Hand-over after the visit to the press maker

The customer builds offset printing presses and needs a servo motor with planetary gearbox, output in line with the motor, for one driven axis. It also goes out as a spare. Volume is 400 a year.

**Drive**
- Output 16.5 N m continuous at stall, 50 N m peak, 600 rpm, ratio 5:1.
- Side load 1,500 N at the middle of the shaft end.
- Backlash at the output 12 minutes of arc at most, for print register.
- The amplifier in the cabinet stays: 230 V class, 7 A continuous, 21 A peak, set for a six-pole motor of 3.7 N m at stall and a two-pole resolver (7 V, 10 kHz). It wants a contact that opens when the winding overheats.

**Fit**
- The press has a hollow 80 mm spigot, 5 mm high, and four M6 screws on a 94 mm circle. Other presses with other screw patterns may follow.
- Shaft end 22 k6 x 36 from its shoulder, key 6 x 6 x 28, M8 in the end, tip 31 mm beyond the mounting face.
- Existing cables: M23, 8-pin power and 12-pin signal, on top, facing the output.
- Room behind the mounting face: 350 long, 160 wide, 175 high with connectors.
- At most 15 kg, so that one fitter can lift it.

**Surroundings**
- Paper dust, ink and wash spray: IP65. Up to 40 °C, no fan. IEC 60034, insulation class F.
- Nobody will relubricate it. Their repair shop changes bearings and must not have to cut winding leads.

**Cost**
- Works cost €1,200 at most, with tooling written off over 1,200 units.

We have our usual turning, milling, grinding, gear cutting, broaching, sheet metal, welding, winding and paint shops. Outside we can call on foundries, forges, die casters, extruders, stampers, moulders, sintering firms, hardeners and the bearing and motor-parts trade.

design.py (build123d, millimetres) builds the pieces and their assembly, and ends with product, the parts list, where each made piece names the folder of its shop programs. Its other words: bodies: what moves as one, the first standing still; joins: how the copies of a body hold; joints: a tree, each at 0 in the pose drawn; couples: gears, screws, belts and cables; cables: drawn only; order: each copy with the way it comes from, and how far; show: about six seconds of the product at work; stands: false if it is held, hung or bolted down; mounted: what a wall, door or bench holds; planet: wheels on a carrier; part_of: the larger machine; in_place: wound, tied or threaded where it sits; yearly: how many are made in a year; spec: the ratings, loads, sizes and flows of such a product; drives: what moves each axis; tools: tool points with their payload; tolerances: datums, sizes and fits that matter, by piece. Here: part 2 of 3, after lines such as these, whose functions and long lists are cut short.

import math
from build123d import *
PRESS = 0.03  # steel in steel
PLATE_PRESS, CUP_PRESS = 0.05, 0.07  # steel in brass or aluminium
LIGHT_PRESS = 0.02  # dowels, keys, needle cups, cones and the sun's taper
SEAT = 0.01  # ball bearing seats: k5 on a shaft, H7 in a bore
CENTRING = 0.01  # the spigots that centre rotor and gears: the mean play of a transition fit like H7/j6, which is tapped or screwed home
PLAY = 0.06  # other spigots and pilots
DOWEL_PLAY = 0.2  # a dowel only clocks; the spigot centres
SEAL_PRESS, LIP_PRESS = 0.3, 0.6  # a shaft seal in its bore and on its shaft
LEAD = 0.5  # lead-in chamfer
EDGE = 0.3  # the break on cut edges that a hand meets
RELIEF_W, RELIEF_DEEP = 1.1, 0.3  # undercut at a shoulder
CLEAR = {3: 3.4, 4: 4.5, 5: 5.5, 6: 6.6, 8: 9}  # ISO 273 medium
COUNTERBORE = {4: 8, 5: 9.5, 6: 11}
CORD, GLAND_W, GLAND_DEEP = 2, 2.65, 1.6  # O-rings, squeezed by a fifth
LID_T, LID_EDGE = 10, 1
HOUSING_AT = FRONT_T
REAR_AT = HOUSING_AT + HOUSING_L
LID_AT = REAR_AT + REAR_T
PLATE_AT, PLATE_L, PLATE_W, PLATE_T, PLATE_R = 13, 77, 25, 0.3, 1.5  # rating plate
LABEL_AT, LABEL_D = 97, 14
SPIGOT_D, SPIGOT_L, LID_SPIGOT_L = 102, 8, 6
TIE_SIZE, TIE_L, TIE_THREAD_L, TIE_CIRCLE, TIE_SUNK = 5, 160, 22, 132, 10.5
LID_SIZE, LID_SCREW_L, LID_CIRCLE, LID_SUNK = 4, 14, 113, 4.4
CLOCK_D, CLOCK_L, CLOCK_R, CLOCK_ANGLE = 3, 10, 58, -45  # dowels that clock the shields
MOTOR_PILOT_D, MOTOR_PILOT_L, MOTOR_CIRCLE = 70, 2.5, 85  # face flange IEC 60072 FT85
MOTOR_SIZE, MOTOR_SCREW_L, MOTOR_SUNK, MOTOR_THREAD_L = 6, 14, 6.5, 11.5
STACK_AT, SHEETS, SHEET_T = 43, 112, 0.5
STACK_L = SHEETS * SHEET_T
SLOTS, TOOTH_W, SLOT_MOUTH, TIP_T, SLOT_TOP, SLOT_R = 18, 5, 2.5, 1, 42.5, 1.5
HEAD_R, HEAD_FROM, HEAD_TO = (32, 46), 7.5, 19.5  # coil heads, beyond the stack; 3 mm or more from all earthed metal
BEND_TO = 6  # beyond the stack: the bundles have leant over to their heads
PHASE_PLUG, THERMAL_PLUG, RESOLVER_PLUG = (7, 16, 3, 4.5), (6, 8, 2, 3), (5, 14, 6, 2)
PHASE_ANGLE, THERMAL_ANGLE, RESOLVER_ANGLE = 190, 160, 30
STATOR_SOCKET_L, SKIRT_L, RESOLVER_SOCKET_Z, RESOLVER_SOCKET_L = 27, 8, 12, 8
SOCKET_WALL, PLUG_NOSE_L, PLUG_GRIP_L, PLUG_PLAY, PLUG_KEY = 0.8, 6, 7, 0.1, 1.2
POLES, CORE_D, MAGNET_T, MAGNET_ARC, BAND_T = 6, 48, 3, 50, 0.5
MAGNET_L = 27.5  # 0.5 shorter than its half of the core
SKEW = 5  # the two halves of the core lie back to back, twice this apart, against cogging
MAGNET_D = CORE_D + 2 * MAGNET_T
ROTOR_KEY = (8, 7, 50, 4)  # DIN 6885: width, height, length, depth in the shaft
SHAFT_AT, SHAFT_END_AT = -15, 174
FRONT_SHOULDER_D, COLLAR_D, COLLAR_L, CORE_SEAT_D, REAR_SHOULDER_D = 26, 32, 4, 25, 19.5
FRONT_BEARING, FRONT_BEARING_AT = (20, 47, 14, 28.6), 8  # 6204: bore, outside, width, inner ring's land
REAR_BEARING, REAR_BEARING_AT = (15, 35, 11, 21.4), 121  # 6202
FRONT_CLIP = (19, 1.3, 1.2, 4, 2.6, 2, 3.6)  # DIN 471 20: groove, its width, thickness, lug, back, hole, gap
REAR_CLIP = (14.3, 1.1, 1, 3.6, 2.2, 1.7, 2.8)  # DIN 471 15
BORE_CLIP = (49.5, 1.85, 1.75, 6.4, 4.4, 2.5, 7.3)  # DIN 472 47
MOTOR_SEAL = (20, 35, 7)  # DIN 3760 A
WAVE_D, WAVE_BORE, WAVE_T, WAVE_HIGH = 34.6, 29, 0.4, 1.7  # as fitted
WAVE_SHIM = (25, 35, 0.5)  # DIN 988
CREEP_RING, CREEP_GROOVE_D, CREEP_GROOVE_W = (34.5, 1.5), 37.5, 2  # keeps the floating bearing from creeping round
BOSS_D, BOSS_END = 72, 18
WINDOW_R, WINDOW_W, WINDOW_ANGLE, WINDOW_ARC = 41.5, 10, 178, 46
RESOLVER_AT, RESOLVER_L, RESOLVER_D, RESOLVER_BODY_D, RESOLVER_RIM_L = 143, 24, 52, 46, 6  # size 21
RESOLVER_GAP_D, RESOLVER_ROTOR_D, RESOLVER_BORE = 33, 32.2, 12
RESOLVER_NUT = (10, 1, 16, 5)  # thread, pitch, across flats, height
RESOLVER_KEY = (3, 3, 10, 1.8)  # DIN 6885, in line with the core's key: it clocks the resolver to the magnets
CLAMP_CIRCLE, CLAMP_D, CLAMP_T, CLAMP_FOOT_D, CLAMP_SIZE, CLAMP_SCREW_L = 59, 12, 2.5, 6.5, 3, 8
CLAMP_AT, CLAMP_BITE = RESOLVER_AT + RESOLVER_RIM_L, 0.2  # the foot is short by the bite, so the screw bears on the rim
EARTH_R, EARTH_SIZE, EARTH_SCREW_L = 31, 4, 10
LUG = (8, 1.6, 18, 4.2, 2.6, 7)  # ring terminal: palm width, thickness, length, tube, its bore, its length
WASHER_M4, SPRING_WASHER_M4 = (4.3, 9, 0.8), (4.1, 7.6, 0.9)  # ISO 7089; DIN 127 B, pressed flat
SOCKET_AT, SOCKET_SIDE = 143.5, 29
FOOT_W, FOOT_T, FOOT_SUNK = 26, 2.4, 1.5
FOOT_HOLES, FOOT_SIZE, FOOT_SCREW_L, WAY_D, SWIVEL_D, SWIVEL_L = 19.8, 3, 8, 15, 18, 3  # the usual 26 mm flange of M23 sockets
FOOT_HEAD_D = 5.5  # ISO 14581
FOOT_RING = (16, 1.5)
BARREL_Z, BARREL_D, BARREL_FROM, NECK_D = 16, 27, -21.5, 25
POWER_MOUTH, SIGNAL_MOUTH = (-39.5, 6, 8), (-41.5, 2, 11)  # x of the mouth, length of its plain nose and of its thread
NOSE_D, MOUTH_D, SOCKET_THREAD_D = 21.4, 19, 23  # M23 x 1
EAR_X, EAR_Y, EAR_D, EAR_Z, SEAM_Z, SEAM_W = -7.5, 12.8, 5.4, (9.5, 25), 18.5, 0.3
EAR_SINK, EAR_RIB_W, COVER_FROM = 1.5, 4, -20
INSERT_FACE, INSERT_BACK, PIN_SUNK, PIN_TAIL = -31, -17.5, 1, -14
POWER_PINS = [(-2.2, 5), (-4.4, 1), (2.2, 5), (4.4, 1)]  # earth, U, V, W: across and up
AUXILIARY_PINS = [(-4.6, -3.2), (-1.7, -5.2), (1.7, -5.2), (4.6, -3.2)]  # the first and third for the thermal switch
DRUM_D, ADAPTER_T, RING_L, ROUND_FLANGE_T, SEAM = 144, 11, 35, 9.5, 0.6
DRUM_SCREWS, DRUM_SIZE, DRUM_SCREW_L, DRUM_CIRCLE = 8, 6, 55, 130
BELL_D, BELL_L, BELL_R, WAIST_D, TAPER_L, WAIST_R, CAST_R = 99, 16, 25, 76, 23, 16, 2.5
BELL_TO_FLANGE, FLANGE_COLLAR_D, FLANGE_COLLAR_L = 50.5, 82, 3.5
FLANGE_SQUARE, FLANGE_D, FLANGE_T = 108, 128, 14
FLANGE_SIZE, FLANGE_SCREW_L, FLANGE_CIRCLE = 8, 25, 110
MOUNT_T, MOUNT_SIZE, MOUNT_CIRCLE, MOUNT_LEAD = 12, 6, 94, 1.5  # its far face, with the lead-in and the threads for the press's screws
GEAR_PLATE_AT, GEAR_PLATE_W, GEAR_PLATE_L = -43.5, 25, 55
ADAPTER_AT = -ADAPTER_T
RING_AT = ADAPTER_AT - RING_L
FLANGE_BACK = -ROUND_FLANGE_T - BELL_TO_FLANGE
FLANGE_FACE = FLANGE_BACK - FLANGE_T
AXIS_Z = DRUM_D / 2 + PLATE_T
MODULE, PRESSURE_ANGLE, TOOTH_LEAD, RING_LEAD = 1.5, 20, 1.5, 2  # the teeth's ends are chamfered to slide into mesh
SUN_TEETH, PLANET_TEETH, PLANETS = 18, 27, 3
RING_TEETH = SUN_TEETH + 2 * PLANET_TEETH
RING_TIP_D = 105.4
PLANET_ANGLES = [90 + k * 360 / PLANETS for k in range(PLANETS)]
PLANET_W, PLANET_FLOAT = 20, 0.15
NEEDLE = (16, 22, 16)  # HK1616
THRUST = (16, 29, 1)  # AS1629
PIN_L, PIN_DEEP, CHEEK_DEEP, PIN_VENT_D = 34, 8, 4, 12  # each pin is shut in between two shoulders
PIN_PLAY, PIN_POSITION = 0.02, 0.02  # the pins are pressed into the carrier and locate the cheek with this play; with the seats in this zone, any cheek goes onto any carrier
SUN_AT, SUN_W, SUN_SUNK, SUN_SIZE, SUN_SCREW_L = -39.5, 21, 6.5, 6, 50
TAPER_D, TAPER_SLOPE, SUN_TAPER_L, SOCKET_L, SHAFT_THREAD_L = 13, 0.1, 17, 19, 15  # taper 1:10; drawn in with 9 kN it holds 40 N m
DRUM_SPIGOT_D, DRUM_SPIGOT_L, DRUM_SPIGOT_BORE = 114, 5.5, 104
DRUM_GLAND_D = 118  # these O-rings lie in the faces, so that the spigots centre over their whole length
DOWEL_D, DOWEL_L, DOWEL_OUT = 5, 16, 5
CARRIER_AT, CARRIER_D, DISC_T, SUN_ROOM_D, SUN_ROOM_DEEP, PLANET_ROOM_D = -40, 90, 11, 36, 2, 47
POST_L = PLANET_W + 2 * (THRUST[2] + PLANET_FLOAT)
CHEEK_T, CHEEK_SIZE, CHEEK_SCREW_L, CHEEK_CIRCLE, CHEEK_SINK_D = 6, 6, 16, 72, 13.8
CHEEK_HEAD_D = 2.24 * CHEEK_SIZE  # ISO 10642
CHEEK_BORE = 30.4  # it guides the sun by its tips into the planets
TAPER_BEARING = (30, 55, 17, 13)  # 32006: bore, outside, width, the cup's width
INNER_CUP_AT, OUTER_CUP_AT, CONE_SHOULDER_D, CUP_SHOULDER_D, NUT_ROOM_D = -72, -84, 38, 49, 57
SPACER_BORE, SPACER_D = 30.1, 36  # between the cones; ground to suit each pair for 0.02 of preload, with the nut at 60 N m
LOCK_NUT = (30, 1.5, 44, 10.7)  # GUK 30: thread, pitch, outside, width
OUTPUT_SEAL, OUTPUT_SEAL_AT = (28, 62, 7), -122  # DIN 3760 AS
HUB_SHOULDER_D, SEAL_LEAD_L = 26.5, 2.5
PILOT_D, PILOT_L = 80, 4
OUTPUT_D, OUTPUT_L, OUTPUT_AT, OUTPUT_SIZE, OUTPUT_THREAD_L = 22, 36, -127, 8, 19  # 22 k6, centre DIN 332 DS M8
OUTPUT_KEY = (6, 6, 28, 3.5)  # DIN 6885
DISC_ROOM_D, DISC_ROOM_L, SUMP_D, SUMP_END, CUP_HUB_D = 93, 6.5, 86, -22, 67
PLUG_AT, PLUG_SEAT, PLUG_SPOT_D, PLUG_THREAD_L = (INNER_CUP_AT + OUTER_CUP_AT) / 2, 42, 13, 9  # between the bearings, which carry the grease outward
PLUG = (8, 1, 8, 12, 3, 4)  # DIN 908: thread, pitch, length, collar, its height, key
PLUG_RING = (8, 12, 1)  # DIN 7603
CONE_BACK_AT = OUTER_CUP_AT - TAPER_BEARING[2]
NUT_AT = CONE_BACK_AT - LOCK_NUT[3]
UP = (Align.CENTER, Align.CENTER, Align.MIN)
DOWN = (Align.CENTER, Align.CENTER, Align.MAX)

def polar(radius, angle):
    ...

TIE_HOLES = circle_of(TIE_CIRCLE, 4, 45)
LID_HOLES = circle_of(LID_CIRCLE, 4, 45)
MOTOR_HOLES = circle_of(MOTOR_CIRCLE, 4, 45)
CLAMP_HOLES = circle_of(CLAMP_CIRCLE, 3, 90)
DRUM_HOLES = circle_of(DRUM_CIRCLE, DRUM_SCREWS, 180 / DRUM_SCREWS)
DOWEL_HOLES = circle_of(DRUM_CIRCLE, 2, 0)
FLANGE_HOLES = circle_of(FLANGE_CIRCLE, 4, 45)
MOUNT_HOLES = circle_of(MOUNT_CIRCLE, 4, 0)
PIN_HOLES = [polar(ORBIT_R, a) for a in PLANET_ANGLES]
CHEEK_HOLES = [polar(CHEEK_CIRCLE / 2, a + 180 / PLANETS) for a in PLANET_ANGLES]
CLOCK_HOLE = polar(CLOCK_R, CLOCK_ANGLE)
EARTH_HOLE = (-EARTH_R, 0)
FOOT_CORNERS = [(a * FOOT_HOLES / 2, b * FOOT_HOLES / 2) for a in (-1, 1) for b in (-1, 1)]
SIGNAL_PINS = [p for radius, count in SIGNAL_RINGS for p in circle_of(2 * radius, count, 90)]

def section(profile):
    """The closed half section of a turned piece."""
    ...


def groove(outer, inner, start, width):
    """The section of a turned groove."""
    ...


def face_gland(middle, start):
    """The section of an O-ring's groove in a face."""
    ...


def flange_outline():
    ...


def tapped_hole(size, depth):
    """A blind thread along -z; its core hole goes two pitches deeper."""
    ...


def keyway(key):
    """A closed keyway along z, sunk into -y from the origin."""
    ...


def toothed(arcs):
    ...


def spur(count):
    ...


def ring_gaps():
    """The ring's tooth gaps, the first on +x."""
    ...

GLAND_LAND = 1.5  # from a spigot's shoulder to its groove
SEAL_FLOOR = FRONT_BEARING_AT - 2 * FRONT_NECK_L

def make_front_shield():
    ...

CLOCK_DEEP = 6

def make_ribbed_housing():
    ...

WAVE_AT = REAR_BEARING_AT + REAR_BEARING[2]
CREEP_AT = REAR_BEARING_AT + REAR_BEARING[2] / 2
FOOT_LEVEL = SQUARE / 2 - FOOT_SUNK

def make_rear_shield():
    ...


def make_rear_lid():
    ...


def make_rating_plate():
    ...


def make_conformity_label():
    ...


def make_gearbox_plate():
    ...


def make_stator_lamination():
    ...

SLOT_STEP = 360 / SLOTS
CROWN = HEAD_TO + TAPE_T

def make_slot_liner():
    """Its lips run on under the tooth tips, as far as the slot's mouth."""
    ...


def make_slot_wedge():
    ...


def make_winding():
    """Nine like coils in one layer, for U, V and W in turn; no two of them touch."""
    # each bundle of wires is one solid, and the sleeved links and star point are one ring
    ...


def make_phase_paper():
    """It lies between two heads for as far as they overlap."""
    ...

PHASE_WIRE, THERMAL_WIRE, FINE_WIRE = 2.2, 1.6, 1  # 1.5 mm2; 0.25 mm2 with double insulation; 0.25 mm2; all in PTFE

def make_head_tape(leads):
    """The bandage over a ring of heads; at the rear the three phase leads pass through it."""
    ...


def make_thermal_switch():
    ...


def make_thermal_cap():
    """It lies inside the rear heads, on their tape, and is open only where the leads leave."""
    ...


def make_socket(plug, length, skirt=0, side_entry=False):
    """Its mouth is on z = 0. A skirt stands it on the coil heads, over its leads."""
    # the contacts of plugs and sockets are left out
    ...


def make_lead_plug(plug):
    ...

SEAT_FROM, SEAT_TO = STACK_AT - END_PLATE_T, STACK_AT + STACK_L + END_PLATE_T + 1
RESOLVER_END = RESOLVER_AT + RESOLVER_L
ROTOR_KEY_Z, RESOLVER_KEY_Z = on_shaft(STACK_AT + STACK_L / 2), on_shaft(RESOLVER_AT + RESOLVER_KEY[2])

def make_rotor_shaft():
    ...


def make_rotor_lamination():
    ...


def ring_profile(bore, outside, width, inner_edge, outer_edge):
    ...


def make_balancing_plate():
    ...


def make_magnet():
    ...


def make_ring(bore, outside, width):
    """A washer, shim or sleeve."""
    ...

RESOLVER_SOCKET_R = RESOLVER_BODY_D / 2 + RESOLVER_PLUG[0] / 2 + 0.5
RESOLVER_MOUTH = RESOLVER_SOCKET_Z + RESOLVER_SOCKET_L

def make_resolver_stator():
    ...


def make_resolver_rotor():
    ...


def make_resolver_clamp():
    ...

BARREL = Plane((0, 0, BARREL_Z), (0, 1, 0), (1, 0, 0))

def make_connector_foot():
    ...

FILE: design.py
def make_connector_elbow():
    """It swivels on the foot, and comes off it when the screws in its ears are undone."""
    # shell, cover and those screws are one solid
    with BuildPart() as elbow:
        with BuildSketch(BARREL.offset(BARREL_FROM)):
            Circle(BARREL_D / 2)
        extrude(amount=NECK_D / 2 - BARREL_FROM)
        with BuildSketch():
            with Locations(((NECK_D - BARREL_D) / 2 - 0.5, 0)):
                Circle(BARREL_D / 2 + 0.3)
                Rectangle(-2 * BARREL_FROM, BARREL_D + 1, align=(Align.MAX, Align.CENTER))
        extrude(amount=BARREL_Z + BARREL_D, mode=Mode.INTERSECT)
        with Locations((0, 0, FOOT_T)):
            Cylinder(NECK_D / 2, BARREL_Z - FOOT_T, align=UP)
        with Locations(*[(EAR_X, side * EAR_Y, EAR_Z[0]) for side in (-1, 1)]):
            Cylinder(EAR_D / 2, EAR_Z[1] - EAR_Z[0], align=UP)
        with Locations((EAR_X, 0, FOOT_T)):  # a rib carries each ear down to the foot
            Box(EAR_RIB_W, 2 * EAR_Y, EAR_Z[0] - FOOT_T, align=UP)
        with Locations(*[(EAR_X, side * EAR_Y, EAR_Z[1]) for side in (-1, 1)]):  # the sunk, slotted screw heads
            Cone(EAR_D / 2 - EAR_SINK / 2, EAR_D / 2 - 0.3, EAR_SINK, align=DOWN, mode=Mode.SUBTRACT)
            Box(EAR_D / 2, 0.6, EAR_SINK + 0.8, align=DOWN, mode=Mode.SUBTRACT)
        with BuildPart(mode=Mode.SUBTRACT):  # the cover's seam
            with BuildSketch(Plane.XZ):
                with BuildLine():
                    Polyline((COVER_FROM, SEAM_Z), (0, SEAM_Z), (NECK_D / 2, SEAM_Z - NECK_D / 2))
                trace(line_width=SEAM_W)
            extrude(amount=BARREL_D, both=True)
            with BuildSketch():
                Circle(NECK_D / 2 - 0.6)
                Rectangle(BARREL_D, BARREL_D - 2, align=(Align.MAX, Align.CENTER))
            extrude(amount=BARREL_D, mode=Mode.SUBTRACT)
        with BuildSketch(BARREL.offset(COVER_FROM)):  # the seam goes on over the barrel
            Circle(BARREL_D)
            Circle(BARREL_D / 2 - 0.6, mode=Mode.SUBTRACT)
            with Locations((0, SEAM_Z - BARREL_Z)):
                Rectangle(2 * BARREL_D, BARREL_D, align=(Align.CENTER, Align.MIN), mode=Mode.INTERSECT)
        extrude(amount=SEAM_W, mode=Mode.SUBTRACT)
        with Locations((0, 0, FOOT_T)):
            Cylinder(SWIVEL_D / 2, BARREL_Z - FOOT_T, align=UP, mode=Mode.SUBTRACT)
        with BuildSketch(BARREL.offset(BARREL_FROM)):
            Circle(MOUTH_D / 2 + 0.2)
        extrude(amount=-BARREL_FROM + 5, mode=Mode.SUBTRACT)
    return elbow.part


def make_connector_sleeve(mouth, nose, thread):
    """Along z, which is the barrel's x."""
    crests = [(d, mouth + nose + k + z) for k in range(thread) for d, z in ((SOCKET_THREAD_D - 1, 0.1), (SOCKET_THREAD_D, 0.6))]
    with BuildPart() as sleeve:
        revolve(section([(MOUTH_D, mouth), (NOSE_D, mouth, -0.3), (NOSE_D, mouth + nose), *crests, (SOCKET_THREAD_D, BARREL_FROM - 3), (BARREL_D - 1, BARREL_FROM - 1), (BARREL_D - 1, BARREL_FROM),
                         (MOUTH_D + 0.4, BARREL_FROM), (MOUTH_D + 0.4, INSERT_BACK), (MOUTH_D - 2, INSERT_BACK), (MOUTH_D - 2, BARREL_FROM), (MOUTH_D, BARREL_FROM)]), axis=Axis.Z)
    return sleeve.part


def make_insert(mouth, pins):
    """pins: (places, diameter) of its contacts."""
    with BuildPart() as insert:
        revolve(section([(0, INSERT_FACE), (MOUTH_D - 2, INSERT_FACE), (MOUTH_D - 2, mouth + 0.3), (MOUTH_D, mouth + 0.3), (MOUTH_D, BARREL_FROM), (MOUTH_D - 2, BARREL_FROM),
                         (MOUTH_D - 2, INSERT_BACK), (0, INSERT_BACK)]), axis=Axis.Z)
        for places, diameter in pins:
            with Locations(*places):
                Cylinder(diameter / 2, -mouth, align=DOWN, mode=Mode.SUBTRACT)
    return insert.part


def make_contact(mouth, diameter):
    """A pin, with its locking collar before the insert and its crimp barrel behind."""
    wide = 1.5 * diameter
    with BuildPart() as pin:
        revolve(section([(0, mouth + PIN_SUNK), (diameter, mouth + PIN_SUNK, 0.4 * diameter), (diameter, INSERT_FACE - 1), (wide, INSERT_FACE - 0.4), (wide, INSERT_FACE), (diameter, INSERT_FACE),
                         (diameter, INSERT_BACK), (wide, INSERT_BACK), (wide, PIN_TAIL), (0, PIN_TAIL)]), axis=Axis.Z)
    return pin.part


def make_ring_terminal():
    width, thick, length, tube, bore, barrel = LUG
    end = length - width / 2
    with BuildPart() as lug:
        with BuildSketch():
            Circle(width / 2)
            Rectangle(width / 2 + 0.1, width, align=(Align.MIN, Align.CENTER))
            Circle(WASHER_M4[0] / 2, mode=Mode.SUBTRACT)
        extrude(amount=thick)
        with BuildSketch():
            Rectangle(end - barrel + 1, tube - 1, align=(Align.MIN, Align.CENTER))
            Circle(width / 2 - 0.5, mode=Mode.SUBTRACT)
        extrude(amount=thick)
        with Locations((end - barrel / 2, 0, tube / 2)):
            Cylinder(tube / 2, barrel, rotation=(0, 90, 0))
        with Locations((end - barrel / 2 + 1, 0, tube / 2)):
            Cylinder(bore / 2, barrel, rotation=(0, 90, 0), mode=Mode.SUBTRACT)
    return lug.part


# ---------------------------------------------------------------- gearbox case

DRUM_SPIGOT = DRUM_SPIGOT_D - CENTRING
DRUM_MOUTH_L = DRUM_SPIGOT_L + 0.5
DOWEL_DEEP = DOWEL_OUT + 1
FACE_GLAND_D = SPIGOT_D - CORD  # the same O-ring as on the motor's spigots

ADAPTER_FRONT_BORE = [(MOTOR_PILOT_D, 0, -LEAD), (DRUM_SPIGOT_BORE, 0, 0.4), (DRUM_SPIGOT_BORE, -DRUM_SPIGOT_L, -LEAD)]
ADAPTER_FRONT_SIDE = [(DRUM_SPIGOT, -DRUM_SPIGOT_L, -LEAD), (DRUM_SPIGOT, 0), (DRUM_D, 0, -SEAM)]
ADAPTER_REAR_SIDE = [(DRUM_D, ADAPTER_T, 1)]
ADAPTER_REAR_BORE = [(MOTOR_PILOT_D, ADAPTER_T, -LEAD)]  # the motor's seat runs through, so that it is cut with the spigot


def make_adapter_plate():
    with BuildPart() as plate:
        revolve(section([*ADAPTER_FRONT_BORE, *ADAPTER_FRONT_SIDE, *ADAPTER_REAR_SIDE, *ADAPTER_REAR_BORE]), axis=Axis.Z)
        revolve(face_gland(DRUM_GLAND_D, 0), axis=Axis.Z, mode=Mode.SUBTRACT)
        revolve(face_gland(FACE_GLAND_D, ADAPTER_T - GLAND_DEEP), axis=Axis.Z, mode=Mode.SUBTRACT)
        with Locations(*MOTOR_HOLES):
            Cylinder(CLEAR[MOTOR_SIZE] / 2, ADAPTER_T, align=UP, mode=Mode.SUBTRACT)
            Cylinder(COUNTERBORE[MOTOR_SIZE] / 2, MOTOR_SUNK, align=UP, mode=Mode.SUBTRACT)
        with Locations(*DRUM_HOLES):
            Cylinder(DRUM_SIZE / 2, ADAPTER_T, align=UP, mode=Mode.SUBTRACT)
        with Locations(*DOWEL_HOLES):
            Cylinder((DOWEL_D + DOWEL_PLAY) / 2, DOWEL_DEEP, align=UP, mode=Mode.SUBTRACT)
    return plate.part


RING_MOUTH = [(DRUM_SPIGOT_D, 0, -LEAD), (DRUM_SPIGOT_D, DRUM_MOUTH_L), (RING_TIP_D, DRUM_MOUTH_L, -RING_LEAD)]


def make_ring_gear():
    far_mouth = [(p[0], RING_L - p[1], *p[2:]) for p in RING_MOUTH]
    with BuildPart() as ring:
        revolve(section([*RING_MOUTH[::-1], (DRUM_D, 0, -SEAM), (DRUM_D, RING_L, -SEAM), *far_mouth]), axis=Axis.Z)
        extrude(toothed(ring_gaps()).rotate(Axis.Z, 180 / RING_TEETH), amount=RING_L, mode=Mode.SUBTRACT)
        with Locations(*DRUM_HOLES):
            Cylinder(CLEAR[DRUM_SIZE] / 2, RING_L, align=UP, mode=Mode.SUBTRACT)
        with Locations(*DOWEL_HOLES):
            Cylinder((DOWEL_D - LIGHT_PRESS) / 2, RING_L, align=UP, mode=Mode.SUBTRACT)
    return ring.part


def on_bell(station):
    return station - RING_AT


BELL_END = FLANGE_FACE - PILOT_L
CUP_BORE = TAPER_BEARING[1] - CUP_PRESS
CUP_HUB_END = on_bell(INNER_CUP_AT) + TAPER_BEARING[3]
OUTPUT_SEAL_FLOOR = on_bell(OUTPUT_SEAL_AT) + OUTPUT_SEAL[2]
BELL_RING_SIDE = [(DRUM_SPIGOT, DRUM_SPIGOT_L, -LEAD), (DRUM_SPIGOT, 0), (DRUM_D, 0, -SEAM), (DRUM_D, -ROUND_FLANGE_T, -SEAM)]
BELL_NECK = [(BELL_D, -ROUND_FLANGE_T, CAST_R), (BELL_D, -ROUND_FLANGE_T - BELL_L, BELL_R), (WAIST_D, -ROUND_FLANGE_T - BELL_L - TAPER_L, WAIST_R),
             (WAIST_D, FLANGE_BACK + FLANGE_COLLAR_L, CAST_R)]
BELL_COLLAR = [(FLANGE_COLLAR_D, FLANGE_BACK + FLANGE_COLLAR_L, -EDGE), (FLANGE_COLLAR_D, FLANGE_BACK)]
BELL_OUTPUT_SIDE = [(FLANGE_D, FLANGE_BACK), (FLANGE_D, FLANGE_FACE), (PILOT_D - PLAY, FLANGE_FACE), (PILOT_D - PLAY, BELL_END, -LEAD)]
BELL_OUTER_BORE = [(OUTPUT_SEAL[1] + 1, BELL_END), (OUTPUT_SEAL[1], BELL_END + 1.5), (OUTPUT_SEAL[1], OUTPUT_SEAL_FLOOR), (NUT_ROOM_D, OUTPUT_SEAL_FLOOR),
                   (NUT_ROOM_D, on_bell(CONE_BACK_AT)), (CUP_BORE, on_bell(CONE_BACK_AT) + 3), (CUP_BORE, on_bell(OUTER_CUP_AT)), (CUP_SHOULDER_D, on_bell(OUTER_CUP_AT))]
BELL_INNER_BORE = [(CUP_SHOULDER_D, on_bell(INNER_CUP_AT)), (CUP_BORE, on_bell(INNER_CUP_AT)), (CUP_BORE, CUP_HUB_END, -LEAD)]
BELL_SUMP = [(CUP_HUB_D, CUP_HUB_END), (CUP_HUB_D, SUMP_END, 4), (SUMP_D, SUMP_END, 4), (SUMP_D, -DISC_ROOM_L)]
BELL_DISC_ROOM = [(DISC_ROOM_D, -DISC_ROOM_L, 1.2), (DISC_ROOM_D, 0), (DRUM_SPIGOT_BORE, DRUM_SPIGOT_L)]


def make_output_housing():
    with BuildPart() as bell:
        revolve(section([*BELL_RING_SIDE, *BELL_NECK, *BELL_COLLAR, *BELL_OUTPUT_SIDE, *BELL_OUTER_BORE, *BELL_INNER_BORE, *BELL_SUMP, *BELL_DISC_ROOM]), axis=Axis.Z)
        revolve(face_gland(DRUM_GLAND_D, -GLAND_DEEP), axis=Axis.Z, mode=Mode.SUBTRACT)
        with BuildSketch(Plane.XY.offset(FLANGE_FACE)):  # four flats make the flange square
            Circle(DRUM_D / 2)
            Rectangle(FLANGE_SQUARE, FLANGE_SQUARE, mode=Mode.SUBTRACT)
        extrude(amount=FLANGE_T, mode=Mode.SUBTRACT)
        flange_faces = bell.faces().filter_by(Plane.XY).filter_by(lambda face: abs(face.bounding_box().size.X - FLANGE_SQUARE) < 0.1)
        chamfer([edge for face in flange_faces for edge in face.outer_wire().edges()], EDGE)
        with Locations(*[(*at, FLANGE_FACE) for at in FLANGE_HOLES]):
            Cylinder(CLEAR[FLANGE_SIZE] / 2, FLANGE_T, align=UP, mode=Mode.SUBTRACT)
        with Locations(*DRUM_HOLES):
            Cylinder(CLEAR[DRUM_SIZE] / 2, ROUND_FLANGE_T, align=DOWN, mode=Mode.SUBTRACT)
        with Locations(*DOWEL_HOLES):
            Cylinder((DOWEL_D + DOWEL_PLAY) / 2, DOWEL_DEEP, align=DOWN, mode=Mode.SUBTRACT)
        with Locations(Location((PLUG_SEAT, 0, on_bell(PLUG_AT)), (0, 90, 0))):  # grease port
            Cylinder(PLUG_SPOT_D / 2, BELL_D / 2 - PLUG_SEAT, align=UP, mode=Mode.SUBTRACT)
            Cylinder(PLUG[0] / 2, PLUG_THREAD_L, align=DOWN, mode=Mode.SUBTRACT)
            Cylinder((PLUG[0] - PLUG[1]) / 2, PLUG_SEAT, align=DOWN, mode=Mode.SUBTRACT)
    return bell.part


def make_mounting_plate():
    with BuildPart() as plate:
        extrude(flange_outline(), amount=MOUNT_T)
        chamfer(plate.edges().filter_by(Plane.XY), EDGE)
        Cylinder(PILOT_D / 2, MOUNT_T, align=UP, mode=Mode.SUBTRACT)
        chamfer(plate.faces().sort_by(Axis.Z)[-1].inner_wires()[0].edges(), LEAD)
        chamfer(plate.faces().sort_by(Axis.Z)[0].inner_wires()[0].edges(), MOUNT_LEAD)
        with Locations(*FLANGE_HOLES):
            Cylinder(FLANGE_SIZE / 2, MOUNT_T, align=UP, mode=Mode.SUBTRACT)
        with Locations(*MOUNT_HOLES):
            Cylinder(MOUNT_SIZE / 2, MOUNT_T, align=UP, mode=Mode.SUBTRACT)
        chamfer(plate.faces().sort_by(Axis.Z)[0].edges().filter_by(GeomType.CIRCLE).filter_by(lambda edge: edge.radius < FLANGE_SIZE), EDGE)
    return plate.part


# ---------------------------------------------------------------- gears and carrier

SUN_TIP_D, PLANET_TIP_D = MODULE * (SUN_TEETH + 2), MODULE * (PLANET_TEETH + 2)
SUN_MOUTH = SHAFT_AT - SUN_AT  # where the taper enters the shaft
SUN_L = SUN_MOUTH + SUN_TAPER_L


def sun_taper(z):
    return TAPER_D + LIGHT_PRESS - TAPER_SLOPE * (z - SUN_MOUTH)


SUN_SHANK = [(SUN_TIP_D, SUN_W, -LEAD), (sun_taper(SUN_W), SUN_W, 1.2), (sun_taper(SUN_L), SUN_L, -0.3)]
SUN_RECESS = [(CLEAR[SUN_SIZE], SUN_SUNK), (COUNTERBORE[SUN_SIZE], SUN_SUNK, 0.5), (COUNTERBORE[SUN_SIZE], 0)]


def make_sun():
    with BuildPart() as sun:
        revolve(section([(SUN_TIP_D, 0, -TOOTH_LEAD), *SUN_SHANK, (CLEAR[SUN_SIZE], SUN_L), *SUN_RECESS]), axis=Axis.Z)
        with BuildSketch():
            Circle(SUN_TIP_D)
            add(toothed(spur(SUN_TEETH)), mode=Mode.SUBTRACT)
        extrude(amount=SUN_W, mode=Mode.SUBTRACT)
    return sun.part


PLANET_BLANK = (NEEDLE[1] - LIGHT_PRESS, PLANET_TIP_D, PLANET_W, LEAD, TOOTH_LEAD)


def make_planet():
    with BuildPart() as planet:
        revolve(section(ring_profile(*PLANET_BLANK)), axis=Axis.Z)
        with BuildSketch():
            Circle(PLANET_TIP_D)
            add(toothed(spur(PLANET_TEETH)), mode=Mode.SUBTRACT)
        extrude(amount=PLANET_W, mode=Mode.SUBTRACT)
    return planet.part


def make_planet_pin():
    with BuildPart() as pin:
        Cylinder(NEEDLE[0] / 2, PIN_L, align=UP)
        chamfer(pin.edges().filter_by(GeomType.CIRCLE), LEAD)
    return pin.part


def on_carrier(station):
    return station - CARRIER_AT


JOURNAL_D = TAPER_BEARING[0] + LIGHT_PRESS
CONE_SHOULDER = on_carrier(INNER_CUP_AT) + TAPER_BEARING[2]
NUT_THREAD_END, NUT_RELIEF_W, SEAL_RELIEF_W = on_carrier(NUT_AT) - 1, 2.65, 2
NUT_RELIEF = on_carrier(CONE_BACK_AT) + 1 - NUT_RELIEF_W
OUTPUT_END = on_carrier(OUTPUT_AT) - OUTPUT_L
OUTPUT_KEY_Z = OUTPUT_END + OUTPUT_L / 2
CARRIER_SHAFT = [(OUTPUT_D + SEAT, OUTPUT_END, -1), (OUTPUT_D + SEAT, on_carrier(OUTPUT_AT)), (HUB_SHOULDER_D, on_carrier(OUTPUT_AT)), (OUTPUT_SEAL[0], on_carrier(OUTPUT_AT) + SEAL_LEAD_L),
                 (OUTPUT_SEAL[0], NUT_THREAD_END), (LOCK_NUT[0], NUT_THREAD_END + 1), (LOCK_NUT[0], NUT_RELIEF), (JOURNAL_D, NUT_RELIEF + NUT_RELIEF_W), (JOURNAL_D, CONE_SHOULDER),
                 (CONE_SHOULDER_D, CONE_SHOULDER, -0.3), (CONE_SHOULDER_D, -DISC_T, 2), (CARRIER_D, -DISC_T, -LEAD)]
CARRIER_HEAD = [(CARRIER_D, POST_L, -LEAD), (SUN_ROOM_D, POST_L, -LEAD), (SUN_ROOM_D, -SUN_ROOM_DEEP), (0, -SUN_ROOM_DEEP)]
CARRIER_GROOVES = [  # (floor diameter, from z, width)
    (OUTPUT_D - 2 * RELIEF_DEEP, on_carrier(OUTPUT_AT) - RELIEF_W, RELIEF_W),
    (OUTPUT_SEAL[0] - 2 * RELIEF_DEEP, NUT_THREAD_END - SEAL_RELIEF_W, SEAL_RELIEF_W),
    (LOCK_NUT[0] - 1.6 * LOCK_NUT[1], NUT_RELIEF, NUT_RELIEF_W),
    (TAPER_BEARING[0] - 2 * RELIEF_DEEP, CONE_SHOULDER - RELIEF_W, RELIEF_W)]
POST_THREAD_L = 13


def make_carrier():
    with BuildPart() as carrier:
        revolve(section([(0, OUTPUT_END), *CARRIER_SHAFT, *CARRIER_HEAD]), axis=Axis.Z)
        for floor, start, width in CARRIER_GROOVES:
            revolve(groove(CONE_SHOULDER_D + 1, floor, start, width), axis=Axis.Z, mode=Mode.SUBTRACT)
        with Locations(*PIN_HOLES):
            Cylinder(PLANET_ROOM_D / 2, POST_L, align=UP, mode=Mode.SUBTRACT)
            Cylinder((NEEDLE[0] - PRESS) / 2, PIN_DEEP, align=DOWN, mode=Mode.SUBTRACT)
            Cylinder(PIN_VENT_D / 2, DISC_T, align=DOWN, mode=Mode.SUBTRACT)
        with Locations(*[(*at, POST_L) for at in CHEEK_HOLES]):
            add(tapped_hole(CHEEK_SIZE, POST_THREAD_L), mode=Mode.SUBTRACT)
        with Locations((0, 0, OUTPUT_END)):
            add(tapped_hole(OUTPUT_SIZE, OUTPUT_THREAD_L), rotation=(180, 0, 0), mode=Mode.SUBTRACT)
        with Locations((0, OUTPUT_D / 2, OUTPUT_KEY_Z)):
            add(keyway(OUTPUT_KEY), mode=Mode.SUBTRACT)
    return carrier.part


CHEEK_BLANK = (CHEEK_BORE, CARRIER_D, CHEEK_T, 1, LEAD)


def make_carrier_cheek():
    with BuildPart() as cheek:
        revolve(section(ring_profile(*CHEEK_BLANK)), axis=Axis.Z)
        with Locations(*PIN_HOLES):
            Cylinder((NEEDLE[0] + PIN_PLAY) / 2, CHEEK_DEEP, align=UP, mode=Mode.SUBTRACT)
            Cylinder(PIN_VENT_D / 2, CHEEK_T, align=UP, mode=Mode.SUBTRACT)
        with Locations(*[(*at, CHEEK_T) for at in CHEEK_HOLES]):
            CounterSinkHole(CLEAR[CHEEK_SIZE] / 2, CHEEK_SINK_D / 2, counter_sink_angle=90)
    return cheek.part


SPACER = (SPACER_BORE, SPACER_D, INNER_CUP_AT - OUTER_CUP_AT, LEAD, 0.3)


def make_bearing_spacer():
    with BuildPart() as spacer:
        revolve(section(ring_profile(*SPACER)), axis=Axis.Z)
    return spacer.part


# ---------------------------------------------------------------- standard parts

CAP_HEAD = {3: (5.5, 2.5), 4: (7, 3), 5: (8.5, 4), 6: (10, 5), 8: (13, 6)}  # ISO 4762: head, key


def make_cap_screw(size, length):
    head, key = CAP_HEAD[size]
    with BuildPart() as screw:
        revolve(section([(0, -length), (size, -length, -min(0.12 * size, 0.6)), (size, 0), (head, 0), (head, size, -0.09 * size), (0, size)]), axis=Axis.Z)
        with BuildSketch(Plane.XY.offset(size)):
            RegularPolygon(key / 2, 6, major_radius=False)
        extrude(amount=-0.55 * size, mode=Mode.SUBTRACT)
    return screw.part


def make_countersunk_screw(size, length, head, key):
    with BuildPart() as screw:
        revolve(section([(0, -length), (size, -length, -0.1 * size), (size, (size - head) / 2), (head, 0), (0, 0)]), axis=Axis.Z)
        with BuildSketch():
            RegularPolygon(key / 2, 6, major_radius=False)
        extrude(amount=-0.4 * size, mode=Mode.SUBTRACT)
    return screw.part


def make_spring_washer(bore, outside, thick):
    with BuildPart() as washer:
        add(make_ring(bore, outside, thick))
        Box(outside, thick / 2, thick, align=(Align.MIN, Align.CENTER, Align.MIN), mode=Mode.SUBTRACT)
    return washer.part


def make_resolver_nut():
    thread, _, flats, height = RESOLVER_NUT
    with BuildPart() as nut:
        with BuildSketch():
            RegularPolygon(flats / 2, 6, major_radius=False)
        extrude(amount=height)
        revolve(section([(thread, 0), (flats, 0), (1.2 * flats, 1), (1.2 * flats, height - 1), (flats, height), (thread, height)]), axis=Axis.Z, mode=Mode.INTERSECT)
    return nut.part


def make_lock_nut():
    """Its clamping face lies on z = 0, its nylon insert at the top."""
    thread, _, outside, width = LOCK_NUT
    with BuildPart() as nut:
        revolve(section([(thread, 0), (outside - 2, 0), (outside, 1), (outside, width - 2), (outside - 7, width), (thread, width)]), axis=Axis.Z)
        with PolarLocations(outside / 2, 4):
            Box(4, 5, width, align=UP, mode=Mode.SUBTRACT)
    return nut.part


def make_plug():
    thread, pitch, length, collar, height, key = PLUG
    neck = thread - 1.6 * pitch
    with BuildPart() as plug:
        revolve(section([(0, -length), (thread, -length, -0.7), (thread, -1.5), (neck, -1.5), (neck, 0), (collar, 0), (collar, height, -LEAD), (0, height)]), axis=Axis.Z)
        with BuildSketch(Plane.XY.offset(height)):
            RegularPolygon(key / 2, 6, major_radius=False)
        extrude(amount=-key, mode=Mode.SUBTRACT)
    return plug.part


def make_dowel(diameter, length):
    with BuildPart() as pin:
        revolve(section([(0, 0), (0.9 * diameter, 0), (diameter, 0.16 * diameter), (diameter, length, 0.08 * diameter), (0, length)]), axis=Axis.Z)
    return pin.part


def make_key(width, height, length, _):
    with BuildPart() as key:
        with BuildSketch():
            SlotOverall(length, width)
        extrude(amount=height)
        chamfer(key.edges().group_by(Axis.Z)[0] + key.edges().group_by(Axis.Z)[-1], 0.3)
    return key.part


def make_o_ring(bore, cord):
    with BuildPart() as ring:
        Torus((bore + cord) / 2, cord / 2)
    return ring.part

def make_shaft_seal(shaft, outside, width, dust_lip=False):
    """The air side lies on z = 0."""
    shaft -= LIP_PRESS
    room = outside + SEAL_PRESS - shaft
    case = [(0.93, 0), (1, 0.1), (1, 0.9), (0.93, 1), (0.76, 1), (0.72, 0.95), (0.72, 0.28)]
    lip = [(0.3, 0.28), (0.25, 0.42), (0.3, 0.56), (0.41, 0.62), (0.41, 0.72), (0.36, 0.88), (0.3, 0.95), (0.23, 0.95), (0, 0.72), (0.205, 0.28)]
    heel = [(0.21, 0.18), (0, 0.1), (0, 0.04), (0.22, 0)] if dust_lip else [(0.22, 0)]
    with BuildPart() as seal:
        revolve(section([*((shaft + a * room, b * width) for a, b in case), *((shaft + 2 * a * width, b * width) for a, b in lip + heel)]), axis=Axis.Z)
    return seal.part


def make_ball_inner_ring(bore, outside, width, land):
    return make_ring(bore, land, width)


def make_ball_outer_ring(bore, outside, width, land):
    """With its balls and shields."""
    rim = outside - land + bore
    with BuildPart() as ring:
        revolve(section([(rim, 0), (outside, 0), (outside, width), (rim, width), (rim, width - 0.3), (land + 0.2, width - 0.3), (land + 0.2, 0.3), (rim, 0.3)]), axis=Axis.Z)
    return ring.part


ROLLERS, ROLLER_D, CUP_ANGLE, ROLLER_LEAN, APEX, ROLLER_FROM_APEX = 19, 5.9, 16, 14.07, -76.8, 87.4  # 32006


def make_taper_cup():
    slope = 2 * math.tan(math.radians(CUP_ANGLE))
    _, outside, _, width = TAPER_BEARING
    with BuildPart() as cup:
        revolve(section([(0.08 - APEX * slope, 0), (outside, 0, 1), (outside, width), (0.08 + (width - APEX) * slope, width)]), axis=Axis.Z)
    return cup.part


def make_taper_cone():
    """With its rollers and cage."""
    bore, outside, width, _ = TAPER_BEARING
    half = math.radians(CUP_ANGLE - ROLLER_LEAN)
    slope, long = 2 * math.tan(math.radians(ROLLER_LEAN) - half), 0.68 * width
    low, high = 0.13 * width, 0.81 * width
    small, large = (low - APEX) * slope + 0.1, (high - APEX) * slope + 0.1
    cage, flare, bar = (bore + outside) / 2 + 0.4 * ROLLER_D, 0.82 * width * math.tan(math.radians(ROLLER_LEAN)), 0.24 * ROLLER_D
    with BuildPart() as cone:
        revolve(section([(cage - flare - bar, 0.06 * width), (cage - flare, 0.06 * width), (cage + flare, 0.88 * width), (cage + flare - bar, 0.88 * width)]), axis=Axis.Z)
        with Locations(*[Rot(0, 0, 360 * k / ROLLERS) * Pos(0, 0, APEX) * Rot(0, ROLLER_LEAN, 0) * Pos(0, 0, ROLLER_FROM_APEX) for k in range(ROLLERS)]):
            Cone((ROLLER_FROM_APEX - long / 2) * math.tan(half), (ROLLER_FROM_APEX + long / 2) * math.tan(half), long)
        revolve(section([(bore, 0), (small + bar, 0), (small + bar, low), (small, low), (large, high), (large + 0.7 * ROLLER_D, high), (large + 0.7 * ROLLER_D, width), (bore, width, 1)]), axis=Axis.Z)
    return cone.part


def make_needle_cup():
    bore, outside, width = NEEDLE
    with BuildPart() as cup:
        Cylinder(outside / 2, width)
        fillet(cup.edges().filter_by(GeomType.CIRCLE), 0.8)
        Cylinder(outside / 2 - 1, width - 2, mode=Mode.SUBTRACT)
        Cylinder(bore / 2 + 0.4, width, mode=Mode.SUBTRACT)  # the lips keep the cage in
    return cup.part


def make_needle_cage():
    bore, _, width = NEEDLE
    with BuildPart() as cage:
        Cylinder(bore / 2 + 1.5, width - 2.2)
        Cylinder(bore / 2 + 0.6, width, mode=Mode.SUBTRACT)
        with PolarLocations(bore / 2 + 1, 22):
            Cylinder(0.99, width - 3.4)
    return cage.part


def make_wave_washer():
    wave = (WAVE_HIGH - WAVE_T) / 2
    rims = [Edge.make_spline([(*polar(d / 2, a), wave + wave * math.cos(math.radians(3 * a))) for a in range(0, 360, 10)], periodic=True) for d in (WAVE_BORE, WAVE_D)]
    with BuildPart() as washer:
        extrude(Face.make_surface_from_curves(*rims), amount=WAVE_T, dir=(0, 0, 1))
    return washer.part


def make_shaft_circlip(floor, _, thick, lug, back, hole, gap):
    inner, across = floor / 2, gap / 2 + hole
    with BuildPart() as clip:
        with BuildSketch():
            with Locations((0, 0.2 * back)):
                Circle(inner + 0.8 * back)
            with Locations((0, -0.6 * inner)):
                Rectangle(gap + 4 * hole, inner + lug, align=(Align.CENTER, Align.MAX))
            Circle(inner + lug, mode=Mode.INTERSECT)
            Circle(inner, mode=Mode.SUBTRACT)
            Rectangle(gap, floor + lug, align=(Align.CENTER, Align.MAX), mode=Mode.SUBTRACT)
            with Locations(*[(side * across, -math.sqrt((inner + lug - hole) ** 2 - across ** 2)) for side in (-1, 1)]):
                Circle(hole / 2, mode=Mode.SUBTRACT)
        extrude(amount=thick)
    return clip.part


def make_bore_circlip(floor, _, thick, lug, back, hole, gap):
    outer, across = floor / 2, gap / 2 + hole
    with BuildPart() as clip:
        with BuildSketch():
            Circle(outer + back)
            with Locations((0, -0.2 * back)):
                Circle(outer - 0.8 * back, mode=Mode.SUBTRACT)
            with Locations((0, lug - outer + 1)):
                Rectangle(gap + 4 * hole, 2 * lug, align=(Align.CENTER, Align.MAX))
            Circle(outer, mode=Mode.INTERSECT)
            Rectangle(gap, floor, align=(Align.CENTER, Align.MAX), mode=Mode.SUBTRACT)
            with Locations(*[(side * across, -math.sqrt((outer - lug + hole) ** 2 - across ** 2)) for side in (-1, 1)]):
                Circle(hole / 2, mode=Mode.SUBTRACT)
        extrude(amount=thick)
    return clip.part


# ---------------------------------------------------------------- assembly

FLIP = Rot(0, 180, 0)
KEY_SEAT = Plane((0, 0, 0), (0, 0, 1), (0, 1, 0)).location


def at(station, place=(0, 0), turn=0):
    """A place along the motor's axis, which lies along x."""
    return Plane((station, place[0], AXIS_Z + place[1]), (0, 1, 0), (1, 0, 0)).location * Rot(0, 0, turn)


def on_circle(station, radius, angle):
    return at(station, polar(radius, angle), angle)


def foot(side):
    return Pos(SOCKET_AT, side * SOCKET_SIDE, AXIS_Z + FOOT_LEVEL)


def barrel(side, pin=(0, 0)):
    return at(SOCKET_AT, (side * SOCKET_SIDE + pin[0], FOOT_LEVEL + BARREL_Z + pin[1]))


POWER, SIGNAL = -1, 1  # the side that each connector stands on
PLANET_AT = CARRIER_AT + THRUST[2] + PLANET_FLOAT
NEEDLE_AT = PLANET_AT + PLANET_W / 2
CHEEK_AT = CARRIER_AT + POST_L
BOSS_AT = REAR_AT + BOSS_END
STACK_END = STACK_AT + STACK_L
STATOR_MOUTH_AT = STACK_END + CROWN + STATOR_SOCKET_L
RESOLVER_MOUTH_AT = RESOLVER_AT + RESOLVER_MOUTH
SLOT_ANGLES = [k * SLOT_STEP for k in range(SLOTS)]
MAGNET_PLACES = [(STACK_AT + (half + 0.5) * STACK_L / 2 - MAGNET_L / 2, k * 360 / POLES + way * SKEW) for half, way in ((0, 1), (1, -1)) for k in range(POLES)]
SPIGOT_RING = GLAND_LAND + GLAND_W / 2

if __name__ == "__main__":
    stator_sheet, rotor_sheet, liner, wedge, magnet = make_stator_lamination(), make_rotor_lamination(), make_slot_liner(), make_slot_wedge(), make_magnet()
    phase_paper = make_phase_paper()
    end_plate, clamp, planet, planet_pin = make_balancing_plate(), make_resolver_clamp(), make_planet(), make_planet_pin()
    needle_cup, needle_cage, thrust_washer, cup, cone = make_needle_cup(), make_needle_cage(), make_ring(*THRUST), make_taper_cup(), make_taper_cone()
    socket_foot, elbow = make_connector_foot(), make_connector_elbow()
    power_pin, auxiliary_pin, signal_pin = make_contact(POWER_MOUTH[0], 2), make_contact(POWER_MOUTH[0], 1), make_contact(SIGNAL_MOUTH[0], 1)
    motor_ring, drum_ring, foot_ring = make_o_ring(SPIGOT_D - 2 * CORD, CORD), make_o_ring(DRUM_GLAND_D - CORD, CORD), make_o_ring(*FOOT_RING)
    tie_screw, lid_screw, motor_screw = make_cap_screw(TIE_SIZE, TIE_L), make_cap_screw(LID_SIZE, LID_SCREW_L), make_cap_screw(MOTOR_SIZE, MOTOR_SCREW_L)
    drum_screw, flange_screw, clamp_screw = make_cap_screw(DRUM_SIZE, DRUM_SCREW_L), make_cap_screw(FLANGE_SIZE, FLANGE_SCREW_L), make_cap_screw(CLAMP_SIZE, CLAMP_SCREW_L)
    foot_screw, cheek_screw = make_countersunk_screw(FOOT_SIZE, FOOT_SCREW_L, FOOT_HEAD_D, 2), make_countersunk_screw(CHEEK_SIZE, CHEEK_SCREW_L, CHEEK_HEAD_D, 4)
    clock_dowel, drum_dowel = make_dowel(CLOCK_D, CLOCK_L), make_dowel(DOWEL_D, DOWEL_L)
    assembly = Compound(children=[
        at(HOUSING_AT) * make_ribbed_housing(),  # Ribbed housing-1
        at(0) * make_front_shield(),  # Front shield-1
        at(REAR_AT) * make_rear_shield(),  # Rear shield-1
        at(LID_AT) * make_rear_lid(),  # Rear lid-1
        at(PLATE_AT + PLATE_L / 2, turn=180) * make_rating_plate(),  # Rating plate-1
        at(LABEL_AT, turn=180) * make_conformity_label(),  # Conformity label-1
        *[at(LID_AT - TIE_SUNK, p) * tie_screw for p in TIE_HOLES],  # Tie screw
        *[at(LID_AT + LID_T - LID_SUNK, p) * lid_screw for p in LID_HOLES],  # Lid screw
        at(HOUSING_AT + CLOCK_DEEP - 0.5, CLOCK_HOLE) * FLIP * clock_dowel,  # Shield dowel-1
        at(REAR_AT - CLOCK_DEEP + 0.5, CLOCK_HOLE) * clock_dowel,  # Shield dowel-2
        *[at(x) * motor_ring for x in (HOUSING_AT + SPIGOT_RING, REAR_AT - SPIGOT_RING, LID_AT - SPIGOT_RING, -GLAND_DEEP / 2)],  # Motor O-ring
        *[at(STACK_AT + k * SHEET_T) * stator_sheet for k in range(SHEETS)],  # Stator lamination
        *[at(STACK_AT, turn=a) * liner for a in SLOT_ANGLES],  # Slot liner
        *[at(STACK_AT, turn=a) * wedge for a in SLOT_ANGLES],  # Slot wedge
        at(STACK_AT) * make_winding(),  # Stator winding-1
        *[at(x, turn=a) * phase_paper for x in (STACK_AT - HEAD_TO, STACK_END + BEND_TO) for a in SLOT_ANGLES[::2]],  # Phase paper
        at(STACK_AT) * FLIP * make_head_tape(False),  # Front head tape-1
        at(STACK_END) * make_head_tape(True),  # Rear head tape-1
        at(STACK_END, turn=THERMAL_ANGLE) * make_thermal_switch(),  # Thermal switch-1
        at(STACK_END, turn=THERMAL_ANGLE) * make_thermal_cap(),  # Thermal switch cap-1
        on_circle(STATOR_MOUTH_AT, WINDOW_R, PHASE_ANGLE) * make_socket(PHASE_PLUG, STATOR_SOCKET_L, SKIRT_L),  # Phase socket-1
        on_circle(STATOR_MOUTH_AT, WINDOW_R, PHASE_ANGLE) * make_lead_plug(PHASE_PLUG),  # Phase plug-1
        on_circle(STATOR_MOUTH_AT, WINDOW_R, THERMAL_ANGLE) * make_socket(THERMAL_PLUG, STATOR_SOCKET_L, SKIRT_L, True),  # Thermal socket-1
        on_circle(STATOR_MOUTH_AT, WINDOW_R, THERMAL_ANGLE) * make_lead_plug(THERMAL_PLUG),  # Thermal plug-1
        at(SHAFT_AT) * make_rotor_shaft(),  # Rotor shaft-1
        at(SHAFT_AT + ROTOR_KEY_Z, (0, CORE_SEAT_D / 2 - ROTOR_KEY[3])) * KEY_SEAT * make_key(*ROTOR_KEY),  # Rotor key-1
        *[at(STACK_AT + k * SHEET_T) * rotor_sheet for k in range(SHEETS // 2)],  # Rotor lamination
        *[at(STACK_AT + (k + 1) * SHEET_T) * FLIP * rotor_sheet for k in range(SHEETS // 2, SHEETS)],  # Rotor lamination
        *[at(x) * end_plate for x in (SEAT_FROM, STACK_AT + STACK_L)],  # Balancing plate
        *[at(x, turn=a) * magnet for x, a in MAGNET_PLACES],  # Magnet
        at(STACK_AT) * make_ring(MAGNET_D, MAGNET_D + 2 * BAND_T, STACK_L),  # Rotor band-1
        at(FRONT_BEARING_AT) * make_ball_inner_ring(*FRONT_BEARING),  # Front bearing inner ring-1
        at(FRONT_BEARING_AT) * make_ball_outer_ring(*FRONT_BEARING),  # Front bearing outer ring-1
        at(REAR_BEARING_AT) * make_ball_inner_ring(*REAR_BEARING),  # Rear bearing inner ring-1
        at(REAR_BEARING_AT) * make_ball_outer_ring(*REAR_BEARING),  # Rear bearing outer ring-1
        at(FRONT_BEARING_AT - FRONT_CLIP[2]) * make_shaft_circlip(*FRONT_CLIP),  # Front circlip-1
        at(WAVE_AT) * make_shaft_circlip(*REAR_CLIP),  # Rear circlip-1
        at(FRONT_BEARING_AT + FRONT_BEARING[2]) * make_bore_circlip(*BORE_CLIP),  # Bore circlip-1
        at(CREEP_AT) * make_o_ring(*CREEP_RING),  # Bearing O-ring-1
        at(WAVE_AT) * make_wave_washer(),  # Wave washer-1
        at(WAVE_AT + WAVE_HIGH) * make_ring(*WAVE_SHIM),  # Wave washer shim-1
        at(SEAL_FLOOR) * FLIP * make_shaft_seal(*MOTOR_SEAL),  # Motor shaft seal-1
        at(RESOLVER_AT) * make_resolver_stator(),  # Resolver stator-1
        at(RESOLVER_AT) * make_resolver_rotor(),  # Resolver rotor-1
        at(SHAFT_AT + RESOLVER_KEY_Z, (0, RESOLVER_BORE / 2 - RESOLVER_KEY[3])) * KEY_SEAT * make_key(*RESOLVER_KEY),  # Resolver key-1
        on_circle(RESOLVER_MOUTH_AT, RESOLVER_SOCKET_R, RESOLVER_ANGLE) * make_lead_plug(RESOLVER_PLUG),  # Resolver plug-1
        at(RESOLVER_END) * make_resolver_nut(),  # Resolver nut-1
        *[at(CLAMP_AT, p) * clamp for p in CLAMP_HOLES],  # Resolver clamp
        *[at(CLAMP_AT + CLAMP_T, p) * clamp_screw for p in CLAMP_HOLES],  # Clamp screw
        at(BOSS_AT, EARTH_HOLE, 90) * make_ring_terminal(),  # Earth terminal-1
        at(BOSS_AT + LUG[1], EARTH_HOLE) * make_ring(*WASHER_M4),  # Earth washer-1
        at(BOSS_AT + LUG[1] + WASHER_M4[2], EARTH_HOLE) * make_spring_washer(*SPRING_WASHER_M4),  # Earth spring washer-1
        at(BOSS_AT + LUG[1] + WASHER_M4[2] + SPRING_WASHER_M4[2], EARTH_HOLE) * make_cap_screw(EARTH_SIZE, EARTH_SCREW_L),  # Earth screw-1
        foot(POWER) * socket_foot,  # Power connector foot-1
        foot(POWER) * elbow,  # Power connector elbow-1
        barrel(POWER) * make_connector_sleeve(*POWER_MOUTH),  # Power connector sleeve-1
        barrel(POWER) * make_insert(POWER_MOUTH[0], [(POWER_PINS, 2), (AUXILIARY_PINS, 1)]),  # Power connector insert-1
        *[barrel(POWER, p) * power_pin for p in POWER_PINS],  # Power contact
        *[barrel(POWER, p) * auxiliary_pin for p in AUXILIARY_PINS],  # Auxiliary contact
        foot(SIGNAL) * socket_foot,  # Signal connector foot-1
        foot(SIGNAL) * elbow,  # Signal connector elbow-1
        barrel(SIGNAL) * make_connector_sleeve(*SIGNAL_MOUTH),  # Signal connector sleeve-1
        barrel(SIGNAL) * make_insert(SIGNAL_MOUTH[0], [(SIGNAL_PINS, 1)]),  # Signal connector insert-1
        *[barrel(SIGNAL, p) * signal_pin for p in SIGNAL_PINS],  # Signal contact
        *[foot(side) * Pos(0, 0, 0.4 * FOOT_RING[1]) * foot_ring for side in (POWER, SIGNAL)],  # Connector O-ring
        *[foot(side) * Pos(*p, FOOT_T) * foot_screw for side in (POWER, SIGNAL) for p in FOOT_CORNERS],  # Connector screw
        at(ADAPTER_AT) * make_adapter_plate(),  # Adapter plate-1
        *[at(ADAPTER_AT + MOTOR_SUNK, p) * FLIP * motor_screw for p in MOTOR_HOLES],  # Adapter screw
        at(RING_AT) * make_ring_gear(),  # Ring gear-1
        at(GEAR_PLATE_AT + GEAR_PLATE_W / 2, turn=-90) * make_gearbox_plate(),  # Gearbox plate-1
        *[at(RING_AT + DOWEL_L - DOWEL_OUT, p) * FLIP * drum_dowel for p in DOWEL_HOLES],  # Ring dowel
        *[at(ADAPTER_AT - DOWEL_L + DOWEL_OUT, p) * drum_dowel for p in DOWEL_HOLES],  # Ring dowel
        *[at(x) * drum_ring for x in (RING_AT - GLAND_DEEP / 2, ADAPTER_AT + GLAND_DEEP / 2)],  # Gearbox O-ring
        at(RING_AT) * make_output_housing(),  # Output housing-1
        *[at(RING_AT - ROUND_FLANGE_T, p) * FLIP * drum_screw for p in DRUM_HOLES],  # Gearbox screw
        at(PLUG_AT, (PLUG_SEAT, 0)) * Rot(0, 90, 0) * make_ring(*PLUG_RING),  # Plug sealing ring-1
        at(PLUG_AT, (PLUG_SEAT + PLUG_RING[2], 0)) * Rot(0, 90, 0) * make_plug(),  # Grease plug-1
        at(SUN_AT) * make_sun(),  # Sun-1
        at(SUN_AT + SUN_SUNK) * FLIP * make_cap_screw(SUN_SIZE, SUN_SCREW_L),  # Sun screw-1
        at(CARRIER_AT) * make_carrier(),  # Carrier-1
        at(CHEEK_AT) * make_carrier_cheek(),  # Carrier cheek-1
        *[at(CHEEK_AT + CHEEK_T - (CHEEK_SINK_D - CHEEK_HEAD_D) / 2, p) * cheek_screw for p in CHEEK_HOLES],  # Cheek screw
        *[at(CARRIER_AT - PIN_DEEP, p) * planet_pin for p in PIN_HOLES],  # Planet pin
        *[at(PLANET_AT, p, a + 180) * planet for p, a in zip(PIN_HOLES, PLANET_ANGLES)],  # Planet
        *[at(NEEDLE_AT, p) * needle_cup for p in PIN_HOLES],  # Needle bearing cup
        *[at(NEEDLE_AT, p) * needle_cage for p in PIN_HOLES],  # Needle bearing cage
        *[at(x, p) * thrust_washer for x in (CARRIER_AT, CHEEK_AT - THRUST[2]) for p in PIN_HOLES],  # Thrust washer
        *[place * cup for place in (at(INNER_CUP_AT), at(OUTER_CUP_AT) * FLIP)],  # Output bearing cup
        *[place * cone for place in (at(INNER_CUP_AT), at(OUTER_CUP_AT) * FLIP)],  # Output bearing cone
        at(OUTER_CUP_AT) * make_bearing_spacer(),  # Bearing spacer-1
        at(CONE_BACK_AT) * FLIP * make_lock_nut(),  # Lock nut-1
        at(OUTPUT_SEAL_AT) * make_shaft_seal(*OUTPUT_SEAL, dust_lip=True),  # Output seal-1
        at(CARRIER_AT + OUTPUT_KEY_Z, (0, OUTPUT_D / 2 - OUTPUT_KEY[3])) * KEY_SEAT * make_key(*OUTPUT_KEY),  # Output key-1
        at(RING_AT + FLANGE_FACE - MOUNT_T) * make_mounting_plate(),  # Mounting plate-1
        *[at(RING_AT + FLANGE_BACK, p) * flange_screw for p in FLANGE_HOLES],  # Flange screw
    ])


def copies(piece, last, first=1):
    return [f"{piece}-{k}" for k in range(first, last + 1)]


def put(*names, way=(1, 0, 0), travel=60):
    return {"put": list(names), "from": list(way), "travel": travel}


def one_by_one(names, **how):
    return [put(name, **how) for name in names]


FORE, AFT, ABOVE = (-1, 0, 0), (1, 0, 0), (0, 0, 1)


def cable(diameter, colour, *points):
    """Points are (x, y, height over the axis), each with its direction."""
    return {"d": diameter, "finish": f"{colour} plastic", "through": [["frame", [p[0], p[1], AXIS_Z + p[2]], list(heading)] for p, heading in points]}


def bend_of(diameter):
    return 3 * diameter + 0.5


def lane(side, pin):
    """Where a contact's lead stands in the foot: the upper contacts take the outside of the bend."""
    return SOCKET_AT + 0.8 * pin[1], side * SOCKET_SIDE + pin[0]


def into_contact(side, pin, bend=9):
    """Up a connector's foot and round its elbow."""
    x, y = lane(side, pin)
    z = FOOT_LEVEL + BARREL_Z + pin[1]
    return ((x, y, z - bend), ABOVE), ((x - bend, y, z), FORE), ((SOCKET_AT + PIN_TAIL, y, z), FORE)


def pole(radius, angle, across):
    return Vector(0, *polar(radius, angle)) + Vector(0, *polar(across, angle + 90))


def harness_lead(diameter, colour, mouth, start, loop, height, side, pin):
    """From a plug's pole in a slack loop, which reaches to that station, and back at that height to a connector."""
    (x, y), bend = lane(side, pin), bend_of(diameter)
    end = Vector(0, y, height)
    way = (end - start).normalized()
    turn = [((loop, p.Y, p.Z), tuple(way)) for p in (start + way * bend, end - way * bend)]
    return cable(diameter, colour, ((mouth + PLUG_GRIP_L, start.Y, start.Z), AFT), ((loop - bend, start.Y, start.Z), AFT), *turn,
                 ((loop - bend, y, height), FORE), ((x + bend, y, height), FORE), ((x, y, height + bend), ABOVE), *into_contact(side, pin))


def earth_lead(pin):
    start = (BOSS_AT + LUG[3] / 2, -EARTH_R, LUG[2] - LUG[0] / 2)
    return cable(PHASE_WIRE, "#8fb52a", (start, ABOVE), ((*start[:2], start[2] + bend_of(PHASE_WIRE)), ABOVE), ((*lane(POWER, pin), WINDOW_R), ABOVE), *into_contact(POWER, pin))


def phase_leads(colour, across, loop, pin):
    """From the winding to its socket, and from the plug to the power connector."""
    p = pole(WINDOW_R, PHASE_ANGLE, across)
    return (cable(PHASE_WIRE, colour, ((STACK_END + HEAD_TO, p.Y, p.Z), AFT), ((STACK_END + CROWN + SKIRT_L, p.Y, p.Z), AFT)),
            harness_lead(PHASE_WIRE, colour, STATOR_MOUTH_AT, p, loop, HARNESS_Z, POWER, pin))
